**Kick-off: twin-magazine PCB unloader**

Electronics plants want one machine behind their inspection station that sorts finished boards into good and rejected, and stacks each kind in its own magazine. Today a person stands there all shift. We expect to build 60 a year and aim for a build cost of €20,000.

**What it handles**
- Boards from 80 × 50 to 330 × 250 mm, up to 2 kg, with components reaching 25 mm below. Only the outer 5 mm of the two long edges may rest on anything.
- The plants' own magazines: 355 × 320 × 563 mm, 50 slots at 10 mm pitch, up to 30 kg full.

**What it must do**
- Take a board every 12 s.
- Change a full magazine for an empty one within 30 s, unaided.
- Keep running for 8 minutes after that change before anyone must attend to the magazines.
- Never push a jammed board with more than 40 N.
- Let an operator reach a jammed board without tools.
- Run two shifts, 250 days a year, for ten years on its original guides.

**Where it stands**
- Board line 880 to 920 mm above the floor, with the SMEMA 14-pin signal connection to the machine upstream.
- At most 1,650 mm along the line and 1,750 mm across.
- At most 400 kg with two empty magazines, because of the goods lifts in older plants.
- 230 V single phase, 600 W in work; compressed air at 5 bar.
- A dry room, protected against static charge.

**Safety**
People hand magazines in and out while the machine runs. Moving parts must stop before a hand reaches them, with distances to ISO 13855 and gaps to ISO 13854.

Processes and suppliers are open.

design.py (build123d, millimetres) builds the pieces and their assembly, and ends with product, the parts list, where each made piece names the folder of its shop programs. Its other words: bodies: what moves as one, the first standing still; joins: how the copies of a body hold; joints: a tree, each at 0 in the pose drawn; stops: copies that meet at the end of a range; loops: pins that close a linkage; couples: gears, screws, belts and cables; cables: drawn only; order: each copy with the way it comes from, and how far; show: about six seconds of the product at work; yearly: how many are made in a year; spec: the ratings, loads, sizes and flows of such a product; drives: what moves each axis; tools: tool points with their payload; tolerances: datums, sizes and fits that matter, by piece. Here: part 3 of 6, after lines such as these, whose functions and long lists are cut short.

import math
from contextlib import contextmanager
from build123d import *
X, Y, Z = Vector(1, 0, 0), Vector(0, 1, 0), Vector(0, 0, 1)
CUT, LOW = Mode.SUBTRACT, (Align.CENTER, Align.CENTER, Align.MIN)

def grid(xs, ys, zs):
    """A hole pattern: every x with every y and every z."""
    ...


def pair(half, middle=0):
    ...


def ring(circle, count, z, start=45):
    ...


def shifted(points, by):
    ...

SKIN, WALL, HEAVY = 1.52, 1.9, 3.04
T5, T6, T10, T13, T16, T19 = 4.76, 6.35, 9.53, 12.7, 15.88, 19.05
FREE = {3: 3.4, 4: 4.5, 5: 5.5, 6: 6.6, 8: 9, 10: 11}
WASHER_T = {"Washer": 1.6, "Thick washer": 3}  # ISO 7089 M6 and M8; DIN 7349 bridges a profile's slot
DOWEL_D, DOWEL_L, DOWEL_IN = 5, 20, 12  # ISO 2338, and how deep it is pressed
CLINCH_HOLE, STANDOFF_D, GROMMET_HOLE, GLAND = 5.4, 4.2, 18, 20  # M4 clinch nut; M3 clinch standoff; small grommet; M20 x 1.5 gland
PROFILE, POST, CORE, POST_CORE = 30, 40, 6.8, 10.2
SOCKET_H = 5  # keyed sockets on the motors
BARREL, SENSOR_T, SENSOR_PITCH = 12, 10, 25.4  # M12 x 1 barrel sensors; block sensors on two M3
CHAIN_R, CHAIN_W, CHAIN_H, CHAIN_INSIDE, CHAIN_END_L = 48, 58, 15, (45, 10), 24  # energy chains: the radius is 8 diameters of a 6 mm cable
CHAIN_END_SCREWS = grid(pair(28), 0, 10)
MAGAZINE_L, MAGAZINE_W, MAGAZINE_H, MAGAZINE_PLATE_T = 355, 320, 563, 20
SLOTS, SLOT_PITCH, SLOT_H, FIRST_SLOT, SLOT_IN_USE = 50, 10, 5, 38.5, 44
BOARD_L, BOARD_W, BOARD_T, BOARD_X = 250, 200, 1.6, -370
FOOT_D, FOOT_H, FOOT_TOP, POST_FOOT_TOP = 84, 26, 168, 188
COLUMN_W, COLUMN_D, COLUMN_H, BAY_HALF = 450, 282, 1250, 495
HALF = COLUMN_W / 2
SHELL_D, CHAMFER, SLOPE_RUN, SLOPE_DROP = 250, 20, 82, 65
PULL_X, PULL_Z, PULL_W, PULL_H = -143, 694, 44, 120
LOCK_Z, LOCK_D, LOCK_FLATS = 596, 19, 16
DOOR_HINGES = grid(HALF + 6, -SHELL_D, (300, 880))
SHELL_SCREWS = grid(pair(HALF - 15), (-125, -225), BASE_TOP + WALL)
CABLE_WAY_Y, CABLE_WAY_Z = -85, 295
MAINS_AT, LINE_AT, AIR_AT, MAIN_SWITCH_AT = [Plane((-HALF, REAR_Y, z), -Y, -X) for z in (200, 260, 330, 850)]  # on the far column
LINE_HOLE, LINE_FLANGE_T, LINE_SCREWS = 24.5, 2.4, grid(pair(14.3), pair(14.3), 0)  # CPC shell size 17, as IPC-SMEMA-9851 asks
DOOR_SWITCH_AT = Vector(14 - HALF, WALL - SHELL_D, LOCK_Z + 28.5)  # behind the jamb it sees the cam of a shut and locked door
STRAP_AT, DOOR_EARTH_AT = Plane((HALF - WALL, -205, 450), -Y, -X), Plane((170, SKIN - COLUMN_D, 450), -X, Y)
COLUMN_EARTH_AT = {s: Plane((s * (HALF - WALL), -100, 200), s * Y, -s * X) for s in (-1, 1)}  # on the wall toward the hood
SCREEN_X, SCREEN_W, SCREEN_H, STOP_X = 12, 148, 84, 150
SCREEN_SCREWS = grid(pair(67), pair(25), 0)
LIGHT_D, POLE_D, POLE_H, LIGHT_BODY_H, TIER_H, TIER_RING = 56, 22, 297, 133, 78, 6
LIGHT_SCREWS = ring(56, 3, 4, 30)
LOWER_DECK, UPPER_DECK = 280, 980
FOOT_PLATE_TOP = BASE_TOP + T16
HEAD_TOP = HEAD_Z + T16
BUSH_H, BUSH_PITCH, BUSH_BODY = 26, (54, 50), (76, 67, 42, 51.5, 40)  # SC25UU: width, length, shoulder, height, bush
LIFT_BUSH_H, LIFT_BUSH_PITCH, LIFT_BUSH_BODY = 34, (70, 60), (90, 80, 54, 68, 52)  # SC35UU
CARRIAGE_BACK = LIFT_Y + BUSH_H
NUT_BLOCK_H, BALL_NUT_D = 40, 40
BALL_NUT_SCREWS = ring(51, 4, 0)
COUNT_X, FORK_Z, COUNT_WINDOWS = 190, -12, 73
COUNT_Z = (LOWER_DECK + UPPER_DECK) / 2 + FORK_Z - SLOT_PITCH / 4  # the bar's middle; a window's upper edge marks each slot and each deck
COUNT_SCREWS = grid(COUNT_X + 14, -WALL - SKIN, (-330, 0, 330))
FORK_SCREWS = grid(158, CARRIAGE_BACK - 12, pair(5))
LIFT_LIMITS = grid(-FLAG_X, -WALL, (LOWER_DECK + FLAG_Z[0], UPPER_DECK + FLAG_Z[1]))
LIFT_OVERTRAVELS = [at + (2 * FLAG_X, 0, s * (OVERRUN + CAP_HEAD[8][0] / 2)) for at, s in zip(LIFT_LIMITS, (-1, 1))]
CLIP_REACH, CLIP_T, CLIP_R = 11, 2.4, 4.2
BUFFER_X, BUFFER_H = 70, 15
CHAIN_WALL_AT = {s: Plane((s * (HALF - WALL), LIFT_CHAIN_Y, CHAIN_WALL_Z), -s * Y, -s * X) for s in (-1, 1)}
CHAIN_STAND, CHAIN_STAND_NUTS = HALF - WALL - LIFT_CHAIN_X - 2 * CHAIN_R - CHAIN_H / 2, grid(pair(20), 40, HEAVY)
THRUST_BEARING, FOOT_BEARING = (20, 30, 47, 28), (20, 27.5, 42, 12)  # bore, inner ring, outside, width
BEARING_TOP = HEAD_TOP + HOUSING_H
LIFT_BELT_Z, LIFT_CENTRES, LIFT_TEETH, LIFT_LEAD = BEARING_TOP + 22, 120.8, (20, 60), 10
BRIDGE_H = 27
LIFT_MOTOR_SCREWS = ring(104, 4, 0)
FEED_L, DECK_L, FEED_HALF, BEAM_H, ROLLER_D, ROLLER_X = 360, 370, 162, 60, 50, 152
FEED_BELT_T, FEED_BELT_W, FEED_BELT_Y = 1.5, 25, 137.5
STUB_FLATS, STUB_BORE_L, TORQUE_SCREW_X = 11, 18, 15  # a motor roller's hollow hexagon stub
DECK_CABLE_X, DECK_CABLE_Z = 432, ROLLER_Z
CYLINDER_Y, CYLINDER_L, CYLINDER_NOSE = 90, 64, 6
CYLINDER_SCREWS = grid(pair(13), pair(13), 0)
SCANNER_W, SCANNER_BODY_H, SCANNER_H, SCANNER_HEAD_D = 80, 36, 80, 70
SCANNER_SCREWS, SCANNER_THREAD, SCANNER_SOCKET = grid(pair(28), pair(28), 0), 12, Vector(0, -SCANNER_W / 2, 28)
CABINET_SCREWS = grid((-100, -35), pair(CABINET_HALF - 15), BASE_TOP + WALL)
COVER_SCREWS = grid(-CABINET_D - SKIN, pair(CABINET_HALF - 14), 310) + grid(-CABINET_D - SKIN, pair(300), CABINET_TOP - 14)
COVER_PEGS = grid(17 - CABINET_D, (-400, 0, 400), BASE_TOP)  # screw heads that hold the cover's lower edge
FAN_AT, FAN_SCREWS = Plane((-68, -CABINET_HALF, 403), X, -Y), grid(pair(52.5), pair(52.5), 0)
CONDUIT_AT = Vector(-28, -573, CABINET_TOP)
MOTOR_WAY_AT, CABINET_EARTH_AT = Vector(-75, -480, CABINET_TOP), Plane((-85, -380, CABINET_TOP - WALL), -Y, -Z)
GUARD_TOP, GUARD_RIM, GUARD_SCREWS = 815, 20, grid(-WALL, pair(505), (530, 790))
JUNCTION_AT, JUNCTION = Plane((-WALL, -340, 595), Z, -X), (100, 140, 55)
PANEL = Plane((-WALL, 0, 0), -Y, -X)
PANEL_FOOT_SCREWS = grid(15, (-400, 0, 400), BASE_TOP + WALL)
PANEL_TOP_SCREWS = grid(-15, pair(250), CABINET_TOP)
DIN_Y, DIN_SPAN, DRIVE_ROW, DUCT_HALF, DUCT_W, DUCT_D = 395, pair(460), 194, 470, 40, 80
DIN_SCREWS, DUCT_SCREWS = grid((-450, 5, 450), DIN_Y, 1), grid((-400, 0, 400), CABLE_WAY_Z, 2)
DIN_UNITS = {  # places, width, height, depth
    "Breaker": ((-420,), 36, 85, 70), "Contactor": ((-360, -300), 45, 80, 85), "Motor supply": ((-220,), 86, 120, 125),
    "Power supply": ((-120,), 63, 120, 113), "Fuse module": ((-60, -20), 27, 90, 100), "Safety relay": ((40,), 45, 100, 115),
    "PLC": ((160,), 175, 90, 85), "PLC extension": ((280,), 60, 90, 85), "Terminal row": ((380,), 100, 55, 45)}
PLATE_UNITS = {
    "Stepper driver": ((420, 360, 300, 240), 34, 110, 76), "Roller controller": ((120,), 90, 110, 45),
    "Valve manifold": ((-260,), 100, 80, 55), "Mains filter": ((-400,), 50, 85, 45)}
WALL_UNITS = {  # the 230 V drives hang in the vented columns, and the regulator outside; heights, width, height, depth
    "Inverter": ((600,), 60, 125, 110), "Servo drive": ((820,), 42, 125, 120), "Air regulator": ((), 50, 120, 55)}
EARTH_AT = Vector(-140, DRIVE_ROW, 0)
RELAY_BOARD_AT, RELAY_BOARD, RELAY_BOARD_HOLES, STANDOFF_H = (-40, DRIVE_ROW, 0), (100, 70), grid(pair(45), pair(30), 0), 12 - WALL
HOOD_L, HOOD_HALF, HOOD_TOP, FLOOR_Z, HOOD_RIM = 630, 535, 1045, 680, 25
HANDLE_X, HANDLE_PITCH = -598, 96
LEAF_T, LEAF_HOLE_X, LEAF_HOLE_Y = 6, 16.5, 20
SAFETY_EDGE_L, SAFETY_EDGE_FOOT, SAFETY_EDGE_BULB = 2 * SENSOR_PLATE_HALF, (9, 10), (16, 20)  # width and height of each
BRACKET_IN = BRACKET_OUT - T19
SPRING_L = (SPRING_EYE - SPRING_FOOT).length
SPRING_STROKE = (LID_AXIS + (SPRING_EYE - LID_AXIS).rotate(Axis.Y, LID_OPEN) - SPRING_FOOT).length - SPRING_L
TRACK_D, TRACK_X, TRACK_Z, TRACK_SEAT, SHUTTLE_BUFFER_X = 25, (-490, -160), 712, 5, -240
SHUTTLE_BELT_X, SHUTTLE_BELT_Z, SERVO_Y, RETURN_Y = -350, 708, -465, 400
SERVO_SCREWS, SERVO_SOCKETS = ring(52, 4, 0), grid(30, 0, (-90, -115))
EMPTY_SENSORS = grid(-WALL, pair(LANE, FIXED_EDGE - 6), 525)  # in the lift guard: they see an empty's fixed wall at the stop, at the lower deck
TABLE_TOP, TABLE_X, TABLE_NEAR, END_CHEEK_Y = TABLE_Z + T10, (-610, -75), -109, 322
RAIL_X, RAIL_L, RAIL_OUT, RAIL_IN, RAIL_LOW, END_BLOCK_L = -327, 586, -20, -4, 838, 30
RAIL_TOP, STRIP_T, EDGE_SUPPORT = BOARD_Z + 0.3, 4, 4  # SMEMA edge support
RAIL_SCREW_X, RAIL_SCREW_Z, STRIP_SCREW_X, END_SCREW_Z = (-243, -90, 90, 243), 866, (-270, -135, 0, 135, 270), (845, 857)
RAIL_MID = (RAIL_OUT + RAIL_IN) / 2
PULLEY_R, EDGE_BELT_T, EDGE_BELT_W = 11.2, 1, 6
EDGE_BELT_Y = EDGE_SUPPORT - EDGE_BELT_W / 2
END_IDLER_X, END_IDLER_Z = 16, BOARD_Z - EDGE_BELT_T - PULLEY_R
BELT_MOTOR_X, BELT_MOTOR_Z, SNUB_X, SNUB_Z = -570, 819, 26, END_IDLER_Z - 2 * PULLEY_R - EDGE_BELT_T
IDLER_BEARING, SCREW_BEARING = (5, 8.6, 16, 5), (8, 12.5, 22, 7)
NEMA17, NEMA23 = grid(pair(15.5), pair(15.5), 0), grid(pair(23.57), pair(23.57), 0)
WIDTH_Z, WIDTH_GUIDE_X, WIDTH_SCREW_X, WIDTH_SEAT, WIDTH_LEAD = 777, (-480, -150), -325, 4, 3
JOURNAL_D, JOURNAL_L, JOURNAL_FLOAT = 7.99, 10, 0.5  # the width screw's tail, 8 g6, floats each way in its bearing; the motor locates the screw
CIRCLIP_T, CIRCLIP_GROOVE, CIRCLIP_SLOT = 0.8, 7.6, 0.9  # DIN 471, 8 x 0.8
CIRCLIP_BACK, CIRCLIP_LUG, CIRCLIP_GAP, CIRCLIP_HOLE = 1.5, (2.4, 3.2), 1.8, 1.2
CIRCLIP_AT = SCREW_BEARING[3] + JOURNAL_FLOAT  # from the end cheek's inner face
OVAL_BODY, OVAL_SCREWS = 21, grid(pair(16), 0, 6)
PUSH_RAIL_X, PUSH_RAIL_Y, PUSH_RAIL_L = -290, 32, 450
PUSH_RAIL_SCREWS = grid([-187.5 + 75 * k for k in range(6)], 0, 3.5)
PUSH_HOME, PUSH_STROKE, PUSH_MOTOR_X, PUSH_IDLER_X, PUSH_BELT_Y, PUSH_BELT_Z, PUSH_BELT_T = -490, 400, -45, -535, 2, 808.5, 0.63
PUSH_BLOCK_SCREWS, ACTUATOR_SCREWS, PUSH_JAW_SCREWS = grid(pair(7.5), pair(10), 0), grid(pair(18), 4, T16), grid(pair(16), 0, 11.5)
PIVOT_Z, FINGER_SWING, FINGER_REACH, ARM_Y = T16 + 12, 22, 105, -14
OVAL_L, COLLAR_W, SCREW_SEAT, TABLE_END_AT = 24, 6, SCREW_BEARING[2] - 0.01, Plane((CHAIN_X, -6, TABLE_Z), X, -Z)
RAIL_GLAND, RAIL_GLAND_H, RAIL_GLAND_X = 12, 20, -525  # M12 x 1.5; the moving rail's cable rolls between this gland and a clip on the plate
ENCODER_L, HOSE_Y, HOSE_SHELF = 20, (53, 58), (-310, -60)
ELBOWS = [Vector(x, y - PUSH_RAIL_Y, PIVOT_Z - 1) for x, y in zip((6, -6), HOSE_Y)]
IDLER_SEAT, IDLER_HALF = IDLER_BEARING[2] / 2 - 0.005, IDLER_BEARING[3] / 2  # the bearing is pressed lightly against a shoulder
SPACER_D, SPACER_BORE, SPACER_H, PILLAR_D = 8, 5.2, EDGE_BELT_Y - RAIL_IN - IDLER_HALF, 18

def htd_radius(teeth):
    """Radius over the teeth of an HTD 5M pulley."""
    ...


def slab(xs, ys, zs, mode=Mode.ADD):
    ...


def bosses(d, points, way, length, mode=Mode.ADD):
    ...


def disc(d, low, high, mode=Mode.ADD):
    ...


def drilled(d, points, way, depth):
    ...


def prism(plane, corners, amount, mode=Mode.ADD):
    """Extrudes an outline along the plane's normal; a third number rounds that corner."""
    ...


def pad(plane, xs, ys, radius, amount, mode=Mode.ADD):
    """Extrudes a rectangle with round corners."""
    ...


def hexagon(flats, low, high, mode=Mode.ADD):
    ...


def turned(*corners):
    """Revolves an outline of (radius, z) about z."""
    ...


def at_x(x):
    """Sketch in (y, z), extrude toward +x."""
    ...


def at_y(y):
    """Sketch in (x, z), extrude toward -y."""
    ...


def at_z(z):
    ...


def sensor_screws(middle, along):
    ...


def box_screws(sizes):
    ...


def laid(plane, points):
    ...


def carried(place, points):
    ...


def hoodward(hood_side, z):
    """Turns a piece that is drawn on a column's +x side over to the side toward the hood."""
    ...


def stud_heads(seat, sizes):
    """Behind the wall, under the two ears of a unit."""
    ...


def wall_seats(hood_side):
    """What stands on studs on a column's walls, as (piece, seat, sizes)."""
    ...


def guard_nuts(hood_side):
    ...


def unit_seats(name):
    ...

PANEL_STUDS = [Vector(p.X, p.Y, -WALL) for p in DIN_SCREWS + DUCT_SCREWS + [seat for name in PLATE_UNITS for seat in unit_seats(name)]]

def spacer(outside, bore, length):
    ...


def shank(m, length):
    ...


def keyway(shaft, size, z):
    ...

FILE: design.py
def make_circlip():  # DIN 471, as it sits in its groove
    inner, (wide, lug) = CIRCLIP_GROOVE / 2, CIRCLIP_LUG
    across, hanging = (CIRCLIP_GAP + wide) / 2, (Align.CENTER, Align.MAX)
    with BuildPart() as clip:
        with BuildSketch() as flat:
            with Locations((0, 0.2 * CIRCLIP_BACK)):
                Circle(inner + 0.8 * CIRCLIP_BACK)
            with Locations(grid(pair(across), -0.6 * inner, 0)):
                Rectangle(wide, inner + lug, align=hanging)
            Circle(inner + lug, mode=Mode.INTERSECT)
            Circle(inner, mode=CUT)
            Rectangle(CIRCLIP_GAP, inner + 2 * lug, align=hanging, mode=CUT)
            fillet(flat.vertices(), 0.15 * CIRCLIP_BACK)
            with Locations(grid(pair(across), -math.sqrt((inner + lug - CIRCLIP_HOLE) ** 2 - across ** 2), 0)):
                Circle(CIRCLIP_HOLE / 2, mode=CUT)
        extrude(amount=CIRCLIP_T)
    return clip.part


def make_lock_nut():  # KM4
    with BuildPart() as nut:
        turned((10, 0), (13, 0), (16, 2), (16, 6), (10, 6))
        with PolarLocations(16, 4):
            Box(4, 4, 6, align=LOW, mode=CUT)
    return nut.part


def make_standoff():
    return spacer(STANDOFF_D, 3, WALL + STANDOFF_H)


def make_foot_pad():
    with BuildPart() as foot:
        turned((0, 0), (FOOT_D / 2, 0), (FOOT_D / 2, 9), (FOOT_D / 2 - 6, 14), (18, FOOT_H - 2), (14, FOOT_H), (5, FOOT_H), (5, 14), (0, 14))
    return foot.part


def make_foot_stud(m, top):
    with BuildPart() as stud:
        disc(10, 14, FOOT_H)
        hexagon(m + 3, FOOT_H, FOOT_H + 9)
        disc(m, FOOT_H, top)
    return stud.part


def make_buffer():
    with BuildPart() as buffer:
        turned(*shank(6, 10), (10, 0), (10, BUFFER_H - 2), (8, BUFFER_H), (0, BUFFER_H))
    return buffer.part


# Bought guides and drives

def make_shaft(d, length, m):
    with BuildPart() as shaft:
        disc(d - 0.02, 0, length)
        chamfer(shaft.edges().filter_by(GeomType.CIRCLE), 0.8)
        disc(m, 0, 2.5 * m, CUT)
        disc(m, length - 2.5 * m, length, CUT)
    return shaft.part


TRACK_L, WIDTH_GUIDE_L = 2 * (BRACKET_IN + TRACK_SEAT), END_CHEEK_Y - RAIL_OUT + 2 * WIDTH_SEAT
BUSH_HOLES, LIFT_BUSH_HOLES = [grid(pair(across / 2), pair(along / 2), 0) for across, along in (BUSH_PITCH, LIFT_BUSH_PITCH)]


def make_bush_block(shaft, middle, holes, body):
    width, length, shoulder, height, bush = body
    side = [(width / 2, 0), (width / 2, shoulder), (18, shoulder), (14, height)]
    with BuildPart() as block:
        prism(at_y(length / 2), side + [(-x, z) for x, z in side[::-1]], length)
        drilled(shaft + 0.04, [(0, -length / 2, middle)], Y, length)
        drilled(bush, grid(0, (-length / 2, length / 2 - 4), middle), Y, 4)
        drilled(8, holes, Z, 18)
    return block.part


def make_chain_end():
    with BuildPart() as end:
        pad(Plane.XY, pair(34), pair(CHAIN_END_L / 2), 2, CHAIN_END_SCREWS[0].Z)
        slab(pair(24), pair(CHAIN_END_L / 2), (0, CHAIN_H))
        slab(pair(CHAIN_INSIDE[0] / 2), pair(CHAIN_END_L / 2), pair(CHAIN_INSIDE[1] / 2, CHAIN_H / 2), CUT)
        drilled(FREE[4], CHAIN_END_SCREWS, -Z, CHAIN_H)
    return end.part


def make_oval_bush(bore):
    with BuildPart() as bush:
        disc(42, 0, 6)
        slab(pair(21), pair(13.5), (0, 6), Mode.INTERSECT)
        disc(OVAL_BODY - 0.02, -OVAL_L, 0)
        disc(bore, -OVAL_L, 6, CUT)
        drilled(FREE[4], OVAL_SCREWS, -Z, 6)
    return bush.part

def make_stop_collar():
    with BuildPart() as collar:
        add(spacer(22, 12, COLLAR_W))
        drilled(3, [(0, 0, COLLAR_W / 2)], X, 11)
    return collar.part


def make_ball_screw():
    low, shoulder = FOOT_PLATE_TOP, BEARING_TOP - THRUST_BEARING[3]
    with BuildPart() as screw:
        turned((0, low - 13), (9.5, low - 13), (10.004, low - 12.5), (10.004, low), (12.5, low), (12.5, shoulder), (10, shoulder), (10, BEARING_TOP + 12),
               (7.5, BEARING_TOP + 12), (7.5, BEARING_TOP + 41.5), (7, BEARING_TOP + 42), (0, BEARING_TOP + 42))
        keyway(15, 5, LIFT_BELT_Z + 4)
    return screw.part


def make_ball_nut():
    with BuildPart() as nut:
        disc(62, -12, 0)
        slab(pair(31), pair(24), (-12, 0), Mode.INTERSECT)
        disc(BALL_NUT_D - 0.03, 0, 73)
        disc(25.2, -12, 73, CUT)
        drilled(FREE[6], BALL_NUT_SCREWS, -Z, 12)
    return nut.part


def make_htd_pulley(teeth, bore, key):
    r, hub = htd_radius(teeth), bore + 12
    with BuildPart() as pulley:
        disc(2 * r, -8.5, 8.5)
        drilled(3.1, ring(2 * r - 1.2, teeth, -8.5), Z, 17)
        disc(2 * r + 5.3, -10, -8.5)
        disc(2 * r + 5.3, 8.5, 10)
        if key:
            disc(hub, 10, 20)
            slab((0, bore / 2 + 0.46 * key), pair(key / 2), (-10, 20), CUT)
            drilled(5, [(0, 0, 15)], Y, hub)
        disc(bore, -10, 20, CUT)
    return pulley.part


def make_return_axle():
    middle = SHUTTLE_BELT_Z - FLOOR_Z - HEAVY
    with BuildPart() as axle:
        turned((0, 0), (16, 0), (16, middle - 10.1), (6, middle - 10.1), (6, middle + 10.1), (9, middle + 10.1), (9, middle + 13), (0, middle + 13))
        disc(8, 0, 14.5, CUT)
    return axle.part


def gt2_wheel(*hub):
    """36 teeth between two flanges, round a hub of these corners (radius, z)."""
    turned(*hub, (13.5, -4.5), (13.5, -3.5), (PULLEY_R, -3.5), (PULLEY_R, 3.5), (13.5, 3.5), (13.5, 4.5), (hub[0][0], 4.5))
    drilled(1.1, ring(2 * PULLEY_R - 0.4, 36, -3.5), Z, 7)


def make_pusher_pulley():
    with BuildPart() as pulley:
        gt2_wheel((2.5, -12.5), (8, -12.5), (8, -4.5))
        drilled(3, [(0, 0, -8.5)], X, 8)
    return pulley.part


def make_pusher_idler():
    with BuildPart() as idler:
        gt2_wheel((IDLER_BEARING[1] / 2 + 0.05, -4.5))
        for s in (-1, 1):
            drilled(IDLER_BEARING[2], [Z * s * IDLER_HALF], s * Z, 2)
    return idler.part


def belt_loop(wheels):
    """The face inside a line round wheels (x, y, radius), anticlockwise; a negative radius lies outside the loop."""
    runs = []
    for (x0, y0, r0), (x1, y1, r1) in zip(wheels, wheels[1:] + wheels[:1]):
        span = Vector(x1 - x0, y1 - y0)
        side = span.normalized().rotate(Axis.Z, math.degrees(math.asin((r0 - r1) / span.length)) - 90)
        runs.append((Vector(x0, y0) + side * r0, Vector(x1, y1) + side * r1))
    with BuildSketch() as loop:
        with BuildLine():
            for (start, end), (following, _) in zip(runs, runs[1:] + runs[:1]):
                Line(start, end)
                TangentArc(end, following, tangent=end - start)
        make_face()
    return loop.sketch


def make_belt(wheels, t, width):
    inside = [(x, y, r if r > 0 else r - t) for x, y, r in wheels]
    with BuildPart() as belt:
        extrude(belt_loop([(x, y, r + t) for x, y, r in inside]), width / 2, both=True)
        extrude(belt_loop(inside), width / 2, both=True, mode=CUT)
    return belt.part


LIFT_WHEELS = [(0, 0, htd_radius(LIFT_TEETH[1])), (0, -LIFT_CENTRES, htd_radius(LIFT_TEETH[0]))]
SHUTTLE_WHEELS = [(0, y, htd_radius(20)) for y in (SERVO_Y, RETURN_Y)]
FEED_WHEELS = [(x, 0, ROLLER_D / 2) for x in pair(ROLLER_X)]
PUSH_WHEELS = [(x, 0, PULLEY_R) for x in (PUSH_IDLER_X, PUSH_MOTOR_X)]
EDGE_WHEELS = [(BELT_MOTOR_X, BELT_MOTOR_Z, PULLEY_R), (BELT_MOTOR_X + SNUB_X, SNUB_Z, -PULLEY_R),
               (RAIL_X + RAIL_L / 2 + END_IDLER_X, END_IDLER_Z, PULLEY_R), (RAIL_X - RAIL_L / 2 - END_IDLER_X, END_IDLER_Z, PULLEY_R),
               (BELT_MOTOR_X - SNUB_X, SNUB_Z, -PULLEY_R)]
LIFT_PULLEY_H, SERVO_PULLEY_H = LIFT_BELT_Z - (HEAD_TOP + BRIDGE_H - HEAVY), SHUTTLE_BELT_Z - FLOOR_Z


def make_lift_motor():
    with BuildPart() as motor:
        pad(Plane.XY, pair(45), pair(45), 6, -14)
        turned((0, 2.5), (41.5, 2.5), (41.5, -14), (44, -14), (44, -125), (38, -125), (38, -130), (42, -130), (42, -185), (36, -192), (0, -192))
        disc(12.1, -30, 2.5, CUT)
        disc(50.6, -105.1, -29.9, CUT)
        drilled(6, LIFT_MOTOR_SCREWS, -Z, 14)
        pad(at_y(-34), pair(26), (-122, -70), 4, 26)  # terminal box
    return motor.part


def make_lift_rotor():
    with BuildPart() as rotor:
        disc(50, -105, -30)
        disc(12, -30, LIFT_PULLEY_H + 20)
        keyway(12, 4, LIFT_PULLEY_H + 4)
    return rotor.part


def make_shuttle_servo():
    with BuildPart() as servo:
        pad(Plane.XY, pair(30), pair(30), 6, -40)
        disc(56, -46, -40)
        pad(at_z(-46), pair(30), pair(30), 8, -90)
        disc(58, -160, -136)
        disc(40, 0, 2.5)
        disc(12.1, -15, 2.5, CUT)
        disc(26.2, -32.1, -14.9, CUT)
        drilled(5, SERVO_SCREWS, -Z, 11)
        bosses(16, SERVO_SOCKETS, X, SOCKET_H)
    return servo.part


def make_shuttle_servo_output():
    with BuildPart() as output:
        disc(26, -32, -15)
        disc(12, -15, SERVO_PULLEY_H + 10)
        keyway(12, 4, SERVO_PULLEY_H - 4)
    return output.part


def make_stepper():
    with BuildPart() as motor:
        for top, depth, corner in ((0, 8, 3), (-8, 28, 7), (-36, 12, 3), (-48, ENCODER_L, 6)):
            pad(at_z(top), pair(21), pair(21), corner, -depth)
        disc(22, 0, 2)
        disc(5.1, -9, 2, CUT)
        disc(26.2, -36.1, -8.9, CUT)
        drilled(3, NEMA17, -Z, 6)
        slab((21, 21 + SOCKET_H), pair(13), (-30, -21))
    return motor.part


def make_stepper_rotor():
    with BuildPart() as rotor:
        disc(26, -36, -9)
        disc(5, -9, 24)
        slab((2, 3), pair(3), (8, 24), CUT)
    return rotor.part


def make_width_motor():
    with BuildPart() as motor:
        pad(Plane.XY, pair(28.2), pair(28.2), 4, -56)
        with Locations(*grid(pair(28), pair(28), -56)):
            Box(18, 18, 51, align=LOW, mode=CUT)
        disc(38.1, 0, 1.6)
        disc(46, -56 - ENCODER_L, -56)
        disc(12.1, -8, 1.6, CUT)
        disc(36.2, -40.1, -7.9, CUT)
        drilled(5, NEMA23, -Z, 5)
        slab((-28.2, -28.2 - SOCKET_H), pair(13), (-30, -21))
    return motor.part


def make_width_screw():
    cheek = END_CHEEK_Y - RAIL_OUT + T10
    r, shoulder = JOURNAL_D / 2, cheek - JOURNAL_FLOAT
    tip, groove = shoulder + JOURNAL_L, cheek + CIRCLIP_AT
    with BuildPart() as screw:
        turned((0, -40), (18, -40), (18, -8), (6, -8), (6, shoulder), (r, shoulder), (r, groove), (CIRCLIP_GROOVE / 2, groove),
               (CIRCLIP_GROOVE / 2, groove + CIRCLIP_SLOT), (r, groove + CIRCLIP_SLOT), (r, tip - 0.5), (r - 0.5, tip), (0, tip))
    return screw.part


def make_pusher_rail():
    with BuildPart() as rail:
        prism(at_x(-PUSH_RAIL_L / 2), [(-6, 0), (6, 0), (6, 4), (5, 5), (6, 6), (6, 8), (-6, 8), (-6, 6), (-5, 5), (-6, 4)], PUSH_RAIL_L)
        drilled(3.5, PUSH_RAIL_SCREWS, -Z, 3.5)
        drilled(6, PUSH_RAIL_SCREWS, Z, 4.5)
    return rail.part


def make_pusher_carriage():
    with BuildPart() as carriage:
        slab(pair(17.35), pair(13.5), (3, 13))
        prism(at_x(-18), [(-6.03, 0), (6.03, 0), (6.03, 4), (5.03, 5), (6.03, 6), (6.03, 8.03), (-6.03, 8.03), (-6.03, 6), (-5.03, 5), (-6.03, 4)], 36, CUT)
        drilled(3, shifted(PUSH_BLOCK_SCREWS, Z * 13), -Z, 4)
    return carriage.part


def make_swing_actuator():
    with BuildPart() as actuator:
        pad(at_z(T16), pair(24), pair(10, 4), 2, 24)
        for elbow in ELBOWS:
            bosses(7, [elbow + Y * 2.8], -Y, elbow.Y - 10)
        drilled(FREE[4], ACTUATOR_SCREWS, Z, 24)
        drilled(6.1, [(0, -6, PIVOT_Z)], Y, 5)
        drilled(16.2, [(0, -2.1, PIVOT_Z)], Y, 12.2)
    return actuator.part


def make_swing_shaft():
    with BuildPart() as shaft:
        bosses(16, [(0, -2, 0)], Y, 12)
        bosses(5.98, [(0, -2, 0)], -Y, 13)
        slab((-2.5, -3), (-7, -15), pair(3), CUT)
    return shaft.part


def make_idler_axle():
    with BuildPart() as axle:
        disc(16, -FEED_HALF, FEED_HALF)
        disc(19, -140, 140)
        for s in (-1, 1):
            drilled(8, [(0, 0, s * FEED_HALF)], -s * Z, 18)
    return axle.part


def make_motor_axle():
    """Tapped at one end; the cable leaves through the hexagon stub at the other."""
    with BuildPart() as axle:
        disc(16, -FEED_HALF, FEED_HALF - T6 - 1)
        disc(44, -140, 140)
        hexagon(STUB_FLATS, 140, FEED_HALF)
        disc(8, -FEED_HALF, 18 - FEED_HALF, CUT)
        disc(7, FEED_HALF - STUB_BORE_L, FEED_HALF, CUT)
    return axle.part


def make_roller_tube():
    with BuildPart() as tube:
        disc(ROLLER_D, -153, 153)
        inner, outer = pair(FEED_BELT_W / 2 + 0.1, FEED_BELT_Y)
        for span in ((-153, -outer), (-inner, inner), (outer, 153)):  # the belts run in grooves
            disc(ROLLER_D + 2, *span)
        disc(16.1, -153, 153, CUT)
        disc(ROLLER_D - 3, -140.1, 140.1, CUT)
    return tube.part


def make_clamp_cylinder():
    with BuildPart() as cylinder:
        pad(Plane.XY, pair(19.75), pair(19.75), 4, -CYLINDER_L)
        for x in pair(19.75):  # sensor grooves
            slab(pair(3.5, x), pair(2.6), (-12, 12 - CYLINDER_L), CUT)
        disc(10.1, -CYLINDER_L, -12, CUT)
        drilled(5, CYLINDER_SCREWS, -Z, 10)
    return cylinder.part


def make_clamp_rod():
    with BuildPart() as rod:
        disc(10, 0, CYLINDER_L + CYLINDER_NOSE - 12)
        disc(6, 0, 12, CUT)
    return rod.part


def spring_eye(z):
    bosses(15, [(0, -7.8, z)], Y, 15.6)
    drilled(8.1, [(0, -7.8, z)], Y, 15.6)


def make_gas_spring_tube():
    with BuildPart() as tube:
        turned((0, 0), (3, 0), (3, 12), (7.5, 12), (7.5, SPRING_STROKE + 45), (0, SPRING_STROKE + 45))
        disc(12.1, 16, 36 + SPRING_STROKE, CUT)
        disc(6.1, 16, SPRING_L, CUT)
        spring_eye(0)
    return tube.part


def make_gas_spring_rod():
    with BuildPart() as rod:
        turned((0, 28), (6, 28), (6, 36), (3, 36), (3, SPRING_L), (0, SPRING_L))
        spring_eye(SPRING_L)
    return rod.part


# Bought fittings

def make_hinge_leaf(s):
    """The leaf on the beam (1) carries the pin; the one on the lid (-1) the middle knuckle."""
    with BuildPart() as leaf:
        pad(Plane.XY, (s * 6, s * 27), pair(32), 3, -LEAF_T)
        for y0, y1 in [(-29, -14), (14, 29)] if s > 0 else [(-13.9, 13.9)]:
            bosses(11, [(0, y0, 0)], Y, y1 - y0)
            slab((0, s * 7), (y0, y1), (-5, 0))
        bosses(5 if s > 0 else 5.1, [(0, -20, 0)], Y, 40, Mode.ADD if s > 0 else CUT)
        drilled(5, grid(s * LEAF_HOLE_X, pair(LEAF_HOLE_Y), 0), -Z, LEAF_T)
    return leaf.part


def make_lid_handle():
    half = HANDLE_PITCH / 2
    with BuildPart() as handle:
        with BuildLine(Plane.YZ) as bow:
            FilletPolyline((-half, 0), (-half, 28), (half, 28), (half, 0), radius=16)
        with BuildSketch(), Locations((0, -half)):
            Circle(5)
        sweep(path=bow.line)
        drilled(4, grid(0, pair(half), 0), Z, 9)
    return handle.part


def make_column_knuckle():
    with BuildPart() as hinge:
        disc(11, -35, 0)
        prism(Plane.XY, [(-6, 2), (0, -2), (4, 2), (-3, 16), (-6, 16)], -35)
        disc(6, -35, 0, CUT)
    return hinge.part


def make_door_hinge_pin():
    with BuildPart() as pin:
        turned(*shank(6, 30), (3, 35.3), (4.5, 35.3), (4.5, 37), (0, 37))
    return pin.part


def make_door_knuckle():
    with BuildPart() as hinge:
        disc(11, 0, 35)
        prism(Plane.XY, [(-6, -2), (0, 2), (4, -2), (-3, -10), (-6, -10)], 35)
        disc(6.1, 0, 35, CUT)
    return hinge.part


def make_door_pull():
    with BuildPart() as pull:
        pad(Plane.XY, pair(PULL_W / 2), pair(PULL_H / 2), 3, 2.5)
        slab(pair(PULL_W / 2 - 4.2), pair(PULL_H / 2 - 4.2), (-18, 0))
        for s in (-1, 1):  # barbs
            x = s * (PULL_W / 2 - 4.2)
            prism(at_y(20), [(x, -SKIN), (x + s * 0.7, -SKIN), (x, -7)], 40)
        pad(at_z(2.5), pair(PULL_W / 2 - 5.7), pair(PULL_H / 2 - 5.7), 2, -19, CUT)
    return pull.part


def make_lock_body():
    with BuildPart() as body:
        turned((4.05, -33), (LOCK_D / 2, -33), (LOCK_D / 2, 0), (15, 0), (15, 3), (12, 6), (0, 6), (0, -4), (4.05, -4))
        slab(pair(0.8), pair(4), (2, 6), CUT)
        for s in (-1, 1):
            slab((s * LOCK_FLATS / 2, s * LOCK_D), pair(LOCK_D), (-33, 0), CUT)
    return body.part


def make_lock_cam():
    behind = SHELL_D - COLUMN_D - WALL - 0.1
    with BuildPart() as cam:
        pad(at_z(behind), (-74, 10), pair(10), 8, -3)
        disc(8, behind, -4)
    return cam.part


def make_screen():
    with BuildPart() as screen:
        pad(Plane.XY, pair(SCREEN_W / 2), pair(SCREEN_H / 2), 4, 7)
        pad(Plane.XY, pair(59), pair(34), 3, -28)
        slab(pair(58), pair(33), (6, 7), CUT)
        drilled(4, SCREEN_SCREWS, Z, 5.5)
    return screen.part


def make_screen_glass():
    with BuildPart() as glass:
        slab(pair(58), pair(33), (6, 6.7))
    return glass.part


def make_panel_fitting(head):
    """A 22 mm panel device under the outline of its head."""
    with BuildPart() as fitting:
        turned((0, -16), (11, -16), (11, 0), *head)
    return fitting.part


STOP_COLLAR = [(14.5, 0), (14.5, 14), (6.01, 14), (6.01, 24), (0, 24)]
STOP_DISC = [(30, 0), (30, 1.5), (15.5, 1.5), *STOP_COLLAR[1:]]
KEY_HEAD = [(26, 0), (26, 3), (14, 6), (13, 12), (4, 13), (4, 20), (8, 21), (8, 31), (6, 33), (0, 33)]
SOCKET_HEAD = [(15, 0), (15, 3), (12, 3), (12, 18), (9.5, 18), (9.5, 8), (0, 8)]


def make_stop_mushroom():
    with BuildPart() as head:
        turned((0, 25), (6, 25), (6, 14), (12, 14), (13, 24), (20, 26), (20, 33), (16, 37), (0, 39))
    return head.part


def make_main_switch():
    with BuildPart() as switch:
        add(make_panel_fitting([(26, 0), (26, 14), (0, 14)]))
        pad(Plane.XY, pair(32), pair(32), 4, 5)
        pad(at_z(14), pair(6), pair(25), 3, 20)
        drilled(8, [(-6, 14, 24)], X, 12)  # for a padlock
    return switch.part


def make_line_socket():
    with BuildPart() as socket:
        pad(Plane.XY, pair(17.8), pair(17.8), 3, LINE_FLANGE_T)
        disc(23.8, -16, 15)
        disc(20, 5, 15, CUT)
        drilled(FREE[3], LINE_SCREWS, Z, LINE_FLANGE_T)
    return socket.part


def make_contact_block():
    with BuildPart() as block:
        disc(29, -8, 0)
        pad(at_z(-8), pair(15), pair(18), 2, -32)
        disc(22, -16, 0, CUT)
    return block.part


def make_light_pole():
    with BuildPart() as pole:
        turned((8, -6), (9.8, -6), (9.8, 0), (35, 0), (35, 4), (22, 4), (15, 12), (14, 26), (POLE_D / 2, 28), (POLE_D / 2, POLE_H), (8, POLE_H))
        drilled(FREE[4], LIGHT_SCREWS, -Z, 4)
    return pole.part


def make_light_body():
    with BuildPart() as body:
        turned((0, 0), (16, 0), (LIGHT_D / 2, 7), (LIGHT_D / 2, LIGHT_BODY_H), (0, LIGHT_BODY_H))
    return body.part


def make_light_lens():
    return spacer(LIGHT_D, LIGHT_D - 6, TIER_H - TIER_RING)


def make_light_ring():
    with BuildPart() as band:
        disc(LIGHT_D, 0, TIER_RING)
    return band.part


def make_fan():
    with BuildPart() as fan:
        pad(Plane.XY, pair(60), pair(60), 6, -38)
        disc(115, -38, 0, CUT)
        for turn in (45, 135):
            with Locations(Location((0, 0, -38), turn)):
                Box(118, 6, 4, align=LOW)
        disc(52, -38, -33)
        drilled(4, FAN_SCREWS, -Z, 10)
    return fan.part


def make_fan_rotor():
    with BuildPart() as rotor:
        disc(52, -33, -4)
        with Locations((0, 0, -18)), PolarLocations(38, 5):
            Box(32, 34, 1.5, rotation=(40, 0, 0))
    return rotor.part


def make_fan_guard():
    with BuildPart() as guard:
        for d in range(106, 20, -16):
            turned((d / 2, 1.6), (d / 2, 3), (d / 2 - 1.4, 3), (d / 2 - 1.4, 1.6))
        for turn in (45, 135):
            Box(146, 3, 1.6, rotation=(0, 0, turn), align=LOW)
        bosses(10, FAN_SCREWS, Z, 1.6)
        drilled(FREE[4], FAN_SCREWS, Z, 1.6)
    return guard.part


def make_grommet(hole, t=WALL):
    r = hole / 2
    with BuildPart() as grommet:
        turned((r - 3, 3), (r + 3, 3), (r + 3, 0), (r, 0), (r, -t), (r + 0.7, -t), (r - 1, -t - 3), (r - 3, -t - 3))
    return grommet.part


def make_cable_bush():  # lines both walls of a beam
    r, tip = FREE[8] / 2 + 0.02, 0.2 - PROFILE
    with BuildPart() as bush:
        turned((3.3, tip), (r - 0.4, tip), (r, tip + 1), (r, 0), (6, 0), (6, 1.5), (4, 1.5), (3.3, 0.5))
    return bush.part


def make_cable_gland():
    with BuildPart() as gland:
        turned(*shank(GLAND, 9), (11.5, 0), (11.5, 18), (8.5, 23), (0, 23))
        hexagon(24, 0, 5)
        disc(13, -9, 23, CUT)
    return gland.part


def make_rail_gland():
    with BuildPart() as gland:
        turned(*shank(RAIL_GLAND, 8), (7.2, 0), (7.2, RAIL_GLAND_H - 4), (5, RAIL_GLAND_H), (0, RAIL_GLAND_H))
        hexagon(15, 0, 5)
        disc(6, -8, RAIL_GLAND_H, CUT)
    return gland.part


def make_cable_clip():
    eye = [(-5, -CLIP_REACH, CLIP_R)]
    with BuildPart() as clip:
        slab(pair(5), (-CLIP_REACH, 5), (0, CLIP_T))
        bosses(2 * CLIP_R, eye, X, 10)
        drilled(6, eye, X, 10)
        disc(FREE[4], 0, CLIP_T, CUT)
    return clip.part


# Bought controls

def make_barrel_sensor(nose, tail):
    with BuildPart() as sensor:
        disc(BARREL, -tail, nose)
        hexagon(17, -4, 0)
    return sensor.part


def make_block_sensor():
    with BuildPart() as sensor:
        pad(Plane.XY, pair(16.5), pair(10), 1.5, SENSOR_T)
        drilled(FREE[3], sensor_screws((0, 0, 0), X), Z, SENSOR_T)
    return sensor.part


def make_gap_sensor():
    """It looks out through the two lenses in its lower edge."""
    with BuildPart() as sensor:
        add(make_block_sensor())
        drilled(6, grid(pair(4), -10, SENSOR_T / 2), Y, 1)
    return sensor.part


def make_count_fork():
    with BuildPart() as fork:
        slab((150, COUNT_X + 11), (CARRIAGE_BACK - 12, CARRIAGE_BACK), pair(10))
        for x in (COUNT_X - 6, COUNT_X + 8):
            slab(pair(3, x), (CARRIAGE_BACK, -24), pair(4))
        drilled(FREE[3], FORK_SCREWS, Y, 12)
    return fork.part


def make_safety_scanner():
    with BuildPart() as scanner:
        pad(Plane.XY, pair(SCANNER_W / 2), pair(SCANNER_W / 2), 5, SCANNER_BODY_H)
        disc(SCANNER_HEAD_D, SCANNER_BODY_H, SCANNER_H)
        chamfer(scanner.edges().sort_by(Axis.Z)[-1], 6)
        bosses(12, [SCANNER_SOCKET], -Y, SOCKET_H)
        drilled(5, SCANNER_SCREWS, Z, SCANNER_THREAD)
    return scanner.part


def make_safety_edge():
    """A hollow rubber bulb with a contact strip, on a steel-cored foot that clips over a sheet's edge."""
    (foot, grip), (wide, high), end = SAFETY_EDGE_FOOT, SAFETY_EDGE_BULB, at_y(SAFETY_EDGE_L / 2)
    face, back = foot / 2, foot / 2 - wide
    with BuildPart() as strip:
        prism(end, [(-face, -grip), (face, -grip), (face, high, 6), (back, high, 6), (back, 0), (-face, 0)], SAFETY_EDGE_L)
        slab(pair(1.5), pair(SAFETY_EDGE_L / 2), (-grip, 0), CUT)
    return strip.part


def make_din_rail():  # EN 60715, TH35-7.5
    with BuildPart() as rail:
        prism(at_x(DIN_SPAN[0]), [(-13.5, 0), (13.5, 0), (13.5, 6.5), (17.5, 6.5), (17.5, 7.5), (12.5, 7.5), (12.5, 1), (-12.5, 1),
                                  (-12.5, 7.5), (-17.5, 7.5), (-17.5, 6.5), (-13.5, 6.5)], DIN_SPAN[1] - DIN_SPAN[0])
        drilled(5.2, [(p.X, 0, 0) for p in DIN_SCREWS], Z, 1)
    return rail.part


def terminal_screws(w, ys, z):
    drilled(4, grid([8 * (k - (w // 8 - 1) / 2) for k in range(w // 8)], ys, z), -Z, 3)


def make_din_unit(name):
    _, w, h, depth = DIN_UNITS[name]
    with BuildPart() as unit:
        slab(pair(w / 2), pair(h / 2), (3, depth - 14))
        slab(pair(w / 2), pair(h / 2 - 14), (3, depth))
        prism(at_x(-w / 2), [(-17.5, 7.5), (-17.5, 6.5), (-16.9, 6.5), (-18, 3), (18, 3), (16.9, 6.5), (17.5, 6.5), (17.5, 7.5)], w, CUT)
        terminal_screws(w, pair(h / 2 - 7), depth - 14)
    return unit.part


def make_plate_unit(name):
    _, w, h, depth = (PLATE_UNITS | WALL_UNITS)[name]
    with BuildPart() as unit:
        slab(pair(w / 2), pair(h / 2 + 11), (0, 2))
        if name == "Air regulator":
            slab(pair(w / 2), (0, 32), (2, depth))
            bosses(40, [(0, -h / 2, 30)], Y, h)
        elif name == "Valve manifold":
            slab(pair(w / 2), pair(h / 2 - 15), (2, 25))
            for x in (-33, -11, 11, 33):
                slab(pair(9, x), pair(h / 2), (25, depth))
        else:
            slab(pair(w / 2), pair(h / 2), (2, depth - 12))
            slab(pair(w / 2), (-h / 2, h / 2 - 14), (2, depth))
            terminal_screws(w, h / 2 - 7, depth - 12)
        drilled(5, box_screws((w, h)), -Z, 2)
    return unit.part


def make_junction_box(sizes):
    w, h, depth = sizes
    with BuildPart() as box:
        pad(Plane.XY, pair(w / 2), pair(h / 2), 3, depth)
        pad(Plane.XY, pair(8), pair(h / 2 + 11), 3, 2)
        drilled(5, box_screws(sizes), -Z, 2)
    return box.part


def make_ring_terminal():
    with BuildPart() as terminal:
        disc(10, 0, 0.8)
        slab(pair(2.5), (0, -12), (0, 0.8))
        bosses(5.6, [(0, -10, 3)], -Y, 11)
        disc(5.3, 0, 0.8, CUT)
    return terminal.part


def make_duct():
    with BuildPart() as duct:
        slab(pair(DUCT_HALF), pair(DUCT_W / 2), (0, DUCT_D))
        slab(pair(DUCT_HALF), pair(DUCT_W / 2 - 2), (2, DUCT_D), CUT)
        with Locations(*grid(list(range(20 - DUCT_HALF + 10, DUCT_HALF - 20, 20)), 0, 12)):
            Box(14, 70, 70, align=LOW, mode=CUT)
        drilled(5.2, [(p.X, 0, 0) for p in DUCT_SCREWS], Z, 2)
    return duct.part


def make_duct_cover():
    with BuildPart() as cover:
        slab(pair(DUCT_HALF), pair(DUCT_W / 2 + 1.5), (DUCT_D - 6, DUCT_D + 2))
        slab(pair(DUCT_HALF), pair(DUCT_W / 2), (0, DUCT_D), CUT)
    return cover.part


# What it handles

def make_magazine_plate():
    with BuildPart() as plate:
        pad(Plane.XY, pair(MAGAZINE_L / 2), pair(MAGAZINE_W / 2), 4, MAGAZINE_PLATE_T)
        for x in pair(90):
            pad(Plane.XY, pair(50, x), (-95, 45), 10, MAGAZINE_PLATE_T, CUT)
    return plate.part


def make_magazine_wall():
    """The boards' edge lies at y = 0. The slots' mouths are flared."""
    half = MAGAZINE_L / 2
    with BuildPart(mode=Mode.PRIVATE) as slot:
        prism(Plane.XY, [(-half, -2), (8 - half, -0.5), (half - 8, -0.5), (half, -2), (half, 4), (-half, 4)], SLOT_H)
    with BuildPart() as wall:
        slab(pair(half), (-14, 3), (MAGAZINE_PLATE_T, MAGAZINE_H - MAGAZINE_PLATE_T))
        with Locations(*grid(0, 0, [FIRST_SLOT + SLOT_PITCH * k for k in range(SLOTS)])):
            add(slot.part, mode=CUT)
    return wall.part


def make_work_board():
    with BuildPart() as board:
        slab((0, BOARD_L), (0, BOARD_W), (0, BOARD_T))
        with Locations((BOARD_L / 2, BOARD_W / 2, BOARD_T)), GridLocations(70, 80, 3, 2):
            Box(24, 24, 2.5, align=LOW)
    return board.part


# Assembly: each copy is placed once, in the order in which it is fitted

places, bodies, order = {}, {"frame": []}, []
joins, joints, couples, drives, stops = [], [], [], [], []
benches, frames = [order], [(Location(), "frame")]


def point(p):
    return [round(v, 3) for v in (frames[-1][0] * Pos(p)).position]


def heading(way):
    return [round(v, 5) for v in (frames[-1][0] * Pos(way)).position - frames[-1][0].position]


def facing(origin, z_dir, x_dir=None):
    return Plane(origin=origin, x_dir=x_dir, z_dir=z_dir).location


@contextmanager
def on(body, frame=None):
    """What follows is part of this body, and is placed in this frame."""
    frames.append((frame or frames[-1][0], body))
    yield
    frames.pop()


def step(copies, *moves):
    """One step of the order; the moves lead from the place outward."""
    if len(moves) > 1:
        benches[-1].append({"put": copies, "path": [heading(m) for m in moves]})
    elif moves:
        benches[-1].append({"put": copies, "from": heading(moves[0].normalized()), "travel": round(moves[0].length, 1)})
    else:
        benches[-1].append({"put": copies})
    return copies


@contextmanager
def bench(name, *moves):
    """What follows is built aside and then fitted as one."""
    benches.append([])
    yield
    steps = benches.pop()
    benches[-1].append({"group": name, "steps": steps})
    step(["@" + name], *moves)


def copy(piece, at=Location(), body=None):
    places.setdefault(piece, []).append(frames[-1][0] * at)
    name = f"{piece}-{len(places[piece])}"
    bodies.setdefault(body or frames[-1][1], []).append(name)
    return name


def put(piece, at=Location(), *moves, body=None):
    return step([copy(piece, at, body)], *moves)[0]


def wind(piece, at):
    benches[-1].append({"put": [copy(piece, at)], "in_place": "wound"})
    return benches[-1][-1]["put"][0]


def screws(kind, m, length, points, way, body=None, locked=False):
    piece = f"{kind} screw M{m}x{length}" + " with thread lock" * locked
    return step([copy(piece, facing(p, -way), body) for p in points], -way * (length + 2))


def press_in(piece, points, z_dir, sheet, move):
    joins.extend([fastener, sheet, "press"] for fastener in step([copy(piece, facing(p, z_dir)) for p in points], move))


def fit_studs(m, length, heads, out, sheet):
    press_in(f"Stud M{m}x{length}", heads, out, sheet, -out * (length + 5))


def lock_nuts(m, seats, out):
    step([copy(f"Lock nut M{m}", facing(p, out)) for p in seats], out * 20)


def screws_on_washers(m, length, points, way, washer="Washer", locked=False):
    step([copy(f"{washer} M{m}", facing(p, -way)) for p in points], -way * 10)
    screws("Cap", m, length, shifted(points, -way * WASHER_T[washer]), way, locked=locked)


def fit_dowel(mouth, out, piece):
    joins.append([put("Dowel", facing(mouth - out * DOWEL_IN, out), out * 25), piece, "press"])
    return joins[-1][0]


def fit_unit(piece, seat, sizes):
    put(piece, seat.location, seat.z_dir * 20)
    lock_nuts(4, laid(seat, box_screws(sizes)), seat.z_dir)


def fit_chain_end(face):
    put("Chain end", face.location, face.z_dir * 20)
    screws("Cap", 4, 16, laid(face, CHAIN_END_SCREWS), -face.z_dir, locked=True)


def joint(name, kind, at, way, **more):
    """A joint on the present body; the body that it moves has its name."""
    joints.append({"name": name, "type": kind, "on": frames[-1][1], "moves": name, "at": point(at), "axis": heading(way), **more})
    return name


def drive(name, by, rated, peak, speed, **more):
    drives.append({"joint": name, "by": by, "rated": rated, "peak": peak, "speed": speed, **more})


def bearing(name, at, inner_body, outer_body, *moves):
    return step([copy(name + " inner ring", at, inner_body), copy(name + " outer ring", at, outer_body)], *moves)


def keyed_pulley(piece, at, shaft, key, body):
    """A timing pulley with its key and its set screw, from above."""
    across, radial = [(at * Pos(v)).position - at.position for v in (X, Y)]
    put(f"Key {key}x{key}", at * Pos(shaft / 2 - 0.6 * key, 0, 4), across * 10, body=body)
    pulley = put(piece, at, Z * 60, body=body)
    screws("Set", 5, 6, carried(at, [(0, shaft / 2 + 6, 15)]), -radial, body, locked=True)
    return pulley


def fit_foot(x, y, m, under):
    with bench(f"foot {len(places.get('Foot pad', []))}-{len(places.get('Post foot pad', []))}", -Z * 70):
        prefix, nut_h = ("Foot", 8) if m == 16 else ("Post foot", 6)
        step([copy(prefix + " pad", Pos(x, y, 0)), copy(prefix + " stud", Pos(x, y, 0))])
        put(f"Thin nut M{m}", Pos(x, y, under - nut_h), Z * 80)


def fit_earth(face, sheet, t, stud="Earth stud"):
    press_in(stud, [face.offset(-t).origin], face.z_dir, sheet, -face.z_dir * 20)
    for piece, rise in (("Ring terminal", 0), ("Toothed washer", 0.8), ("Nut M5", 1.4)):
        put(piece, face.offset(rise).location, face.z_dir * 20)

def fit_column(side, column, hood_side):
    way, stand = hood_side * X, CHAIN_WALL_AT[hood_side]
    with on("frame", column):
        with bench(side + " column", Z * 200):
            shell = put(side.capitalize() + " column")
            joins.append([put("Fascia", Location(), -Y * 50), shell, "weld"])  # TIG corner seams, ground flush
            for at in DOOR_HINGES:
                joins.append([put("Column knuckle", Pos(at), X * 30), shell, "weld"])
            press_in("Clinch nut", guard_nuts(hood_side), -way, shell, -way * 10)
            fit_studs(3, 18, [p + Y * WALL for at in LIFT_LIMITS + LIFT_OVERTRAVELS for p in sensor_screws(at, X)], -Y, shell)
            fit_studs(3, 18, sensor_screws(DOOR_SWITCH_AT - Y * WALL, Z), Y, shell)
            fit_studs(4, 10, shifted(carried(hoodward(hood_side, COUNT_Z), COUNT_SCREWS), Y * (WALL + SKIN)), -Y, shell)
            fit_studs(4, 12, laid(stand.offset(-HEAVY - WALL), CHAIN_STAND_NUTS), -way, shell)
            for _, seat, sizes in wall_seats(hood_side):
                fit_studs(4, 12, stud_heads(seat, sizes), seat.z_dir, shell)
            for earth in (COLUMN_EARTH_AT[hood_side], STRAP_AT):
                fit_earth(earth, shell, WALL)
            fit_sensor("Door switch", DOOR_SWITCH_AT, Y, Z)
            put("Chain stand", stand.location, -way * 30)
            lock_nuts(4, laid(stand, CHAIN_STAND_NUTS), -way)
            fit_chain_end(stand.offset(CHAIN_STAND))
            for piece, seat, sizes in wall_seats(hood_side):
                fit_unit(piece, seat, sizes)
        screws("Cap", 6, 12, SHELL_SCREWS, -Z)
        joins.append([put("Column grommet", facing((hood_side * HALF, CABLE_WAY_Y, CABLE_WAY_Z), way), way * 20), shell, "snap"])
        for deck in (LOWER_DECK, UPPER_DECK):
            joins.append([put("Deck grommet", facing((hood_side * (HALF - DECK_CABLE_X), 0, deck + DECK_CABLE_Z), Y), Y * 20), shell, "snap"])
        if side == "far":
            for piece, seat in (("Mains inlet", MAINS_AT), ("Air inlet", AIR_AT)):
                put(piece, seat.location, -X * 30)
                put("Panel nut", facing(seat.origin + X * WALL, X), X * 30)
            put("Line socket", LINE_AT.location, -X * 30)
            screws("Button", 3, 10, laid(LINE_AT.offset(LINE_FLANGE_T), LINE_SCREWS), X)
            lock_nuts(3, laid(LINE_AT.offset(-WALL), LINE_SCREWS), X)
            fit_panel_device(["Main switch"], "Main contacts", MAIN_SWITCH_AT)


def fit_controls():
    with bench("back plate", -X * 300):
        plate = put("Back plate")
        press_in("Clinch nut", shifted(PANEL_TOP_SCREWS, -Z * 2 * WALL), -Z, plate, -Z * 10)
        with on("frame", PANEL.location):
            fit_studs(4, 10, PANEL_STUDS, Z, plate)
            press_in("Standoff", shifted(RELAY_BOARD_HOLES, Vector(RELAY_BOARD_AT) - Z * WALL), Z, plate, -Z * 20)
            fit_earth(Plane(EARTH_AT, -X, Z), plate, WALL)
            rail = put("DIN rail", Pos(0, DIN_Y, 0), Z * 30)
            put("Duct", Pos(0, CABLE_WAY_Z, 0), Z * 30)
            lock_nuts(4, DIN_SCREWS + DUCT_SCREWS, Z)
            put("Relay board", Pos(RELAY_BOARD_AT) * Pos(0, 0, STANDOFF_H), Z * 100)
            screws("Cap", 3, 6, shifted(RELAY_BOARD_HOLES, Vector(RELAY_BOARD_AT) + Z * (STANDOFF_H + BOARD_T)), -Z)
            for name, unit in PLATE_UNITS.items():
                step([copy(name, Pos(x, DRIVE_ROW, 0)) for x in unit[0]], Z * 150)
                lock_nuts(4, unit_seats(name), Z)
            for name, unit in DIN_UNITS.items():
                joins.extend([put(name, Pos(x, DIN_Y, 0), Z * 150), rail, "snap"] for x in unit[0])
            put("Duct cover", Pos(0, CABLE_WAY_Z, 0), Z * 100)
    screws("Cap", 6, 12, PANEL_FOOT_SCREWS, -Z)
    screws("Cap", 6, 12, COVER_PEGS, -Z, locked=True)
    with bench("cabinet", -X * 10, Z * 450):
        shell = put("Cabinet shell")
        press_in("Clinch nut", shifted(COVER_SCREWS, X * (SKIN + WALL)), X, shell, X * 10)
        fit_earth(CABINET_EARTH_AT, shell, WALL)
        inside = FAN_AT.location * Pos(0, 0, -WALL - 1.6)
        put("Fan guard", inside, Y * 30)
        step([copy("Fan", inside), copy("Fan rotor", inside)], Y * 60)
        screws("Button", 4, 12, laid(FAN_AT, FAN_SCREWS), Y)
        joins.append([put("Conduit grommet", Pos(CONDUIT_AT), Z * 20), shell, "snap"])
        joins.append([put("Column grommet", Pos(MOTOR_WAY_AT), Z * 20), shell, "snap"])
    screws("Cap", 6, 12, CABINET_SCREWS, -Z)
    screws("Button", 4, 8, PANEL_TOP_SCREWS, -Z)
    with bench("lift guard", -X * 200):
        guard = put("Lift guard")
        fit_studs(4, 10, laid(JUNCTION_AT.offset(-2 - WALL), box_screws(JUNCTION)), -X, guard)
        fit_studs(3, 18, [p + X * WALL for at in EMPTY_SENSORS for p in sensor_screws(at, Y)], -X, guard)
        for at in EMPTY_SENSORS:
            fit_sensor("Photo sensor", at, -X, Y)
    screws("Button", 4, 8, GUARD_SCREWS, X)
    fit_unit("Junction box", JUNCTION_AT, JUNCTION)


def fit_sensor(piece, at, out, along, length=None):
    """A block sensor, on screws of this length or on the studs that stand there."""
    put(piece, facing(at, out, along), out * 20)
    seats = sensor_screws(at + out * SENSOR_T, along)
    if length:
        screws("Cap", 3, length, seats, -out)
    else:
        lock_nuts(3, seats, out)


def fit_idler(name, middle, out, piece, rise, length, locked=True, toothed=False, pin=None):
    """An idler on its bearing, screwed down on a spacer of this height, or pressed on a pin that stands there."""
    seat = middle - out * (IDLER_BEARING[3] / 2)
    joint(name, "hinge", middle, out)
    put(piece, facing(seat - out * rise, out), out * 20)
    if toothed:
        pulley = step([copy("Pusher idler inner ring", facing(seat, out)), copy("Pusher idler", facing(middle, out), name)], out * 20)[1]
    else:
        with bench(name, out * 20):
            pulley = put("Idler pulley", facing(middle, out), body=name)
            rings = bearing("Idler bearing", facing(seat, out), None, name, out * 20)
            joins.append([rings[1], pulley, "press"])
    if pin:
        joins.append([rings[0], pin, "press"])
    else:
        screws("Cap", 5, length, [seat + out * IDLER_BEARING[3]], -out, locked=locked)
    return pulley


def fit_stepper(name, face, wall, length):
    joint(name, "hinge", face.origin, face.z_dir)
    motor = step([copy("Stepper", face.location), copy("Stepper rotor", face.location, name)], -face.z_dir * 40)
    screws("Cap", 3, length, laid(face, shifted(NEMA17, Z * wall)), -face.z_dir)
    return motor


def fit_rail(name, edge, s):
    """A rail with its belt on the cheek that lies ready; s is the way from it to the board."""
    inward, belt_y = s * Y, edge + s * EDGE_BELT_Y
    motor = fit_stepper(name, Plane((BELT_MOTOR_X, edge + s * (RAIL_OUT - T10), BELT_MOTOR_Z), -Z, inward), T10, 14)
    pulley = put("Belt drive pulley", facing((BELT_MOTOR_X, belt_y, BELT_MOTOR_Z), -inward, -Z), inward * 40, body=name)
    screws("Set", 3, 5, [Vector(BELT_MOTOR_X, belt_y - s * 13, BELT_MOTOR_Z - 7)], Z, name, locked=True)
    at = Pos(RAIL_X, edge, 0) * Rot(0, 0, 90 - 90 * s)
    put("Rail", at, Z * 60)
    screws("Button", 5, 20, grid([RAIL_X + x for x in RAIL_SCREW_X], edge + s * (RAIL_OUT - T10), RAIL_SCREW_Z), inward)
    pins = {}  # flush dowels carry the end idlers, close under the board
    for end in (-1, 1):
        x = RAIL_X + end * RAIL_L / 2
        with bench(f"{name} end {end}", X * end * 30):
            block = put("Rail end block", Pos(x, edge + s * RAIL_MID, 0) * Rot(0, 0, 90 - 90 * end))
            pin_x = x + end * END_IDLER_X
            pins[pin_x] = fit_dowel(Vector(pin_x, edge + s * RAIL_IN, END_IDLER_Z), inward, block)
        screws("Cap", 4, 35, grid(x + end * (END_BLOCK_L - 5), edge + s * RAIL_MID, END_SCREW_Z), -end * X)
    idlers = [(f"{name} idler {k}", fit_idler(f"{name} idler {k}", Vector(x, belt_y, z), inward, "Idler spacer", SPACER_H, 20, pin=pins.get(x)), r < 0)
              for k, (x, z, r) in enumerate(EDGE_WHEELS[1:], 1)]
    belt = wind("Edge belt", at_y(belt_y).location)
    for idler, wheel, outside in idlers:
        couples.append({"follows": idler, "drive": name, "between": [wheel, pulley], "belt": belt, "crossed": outside})
    put("Guide strip", facing((RAIL_X, edge, RAIL_TOP + STRIP_T / 2), s * Z, X), Z * 30)
    screws("Button", 3, 10, carried(at, grid(STRIP_SCREW_X, RAIL_MID, RAIL_TOP + STRIP_T)), -Z)
    drive(name, motor, 0.25, 0.5, 980)  # 200 mm/s
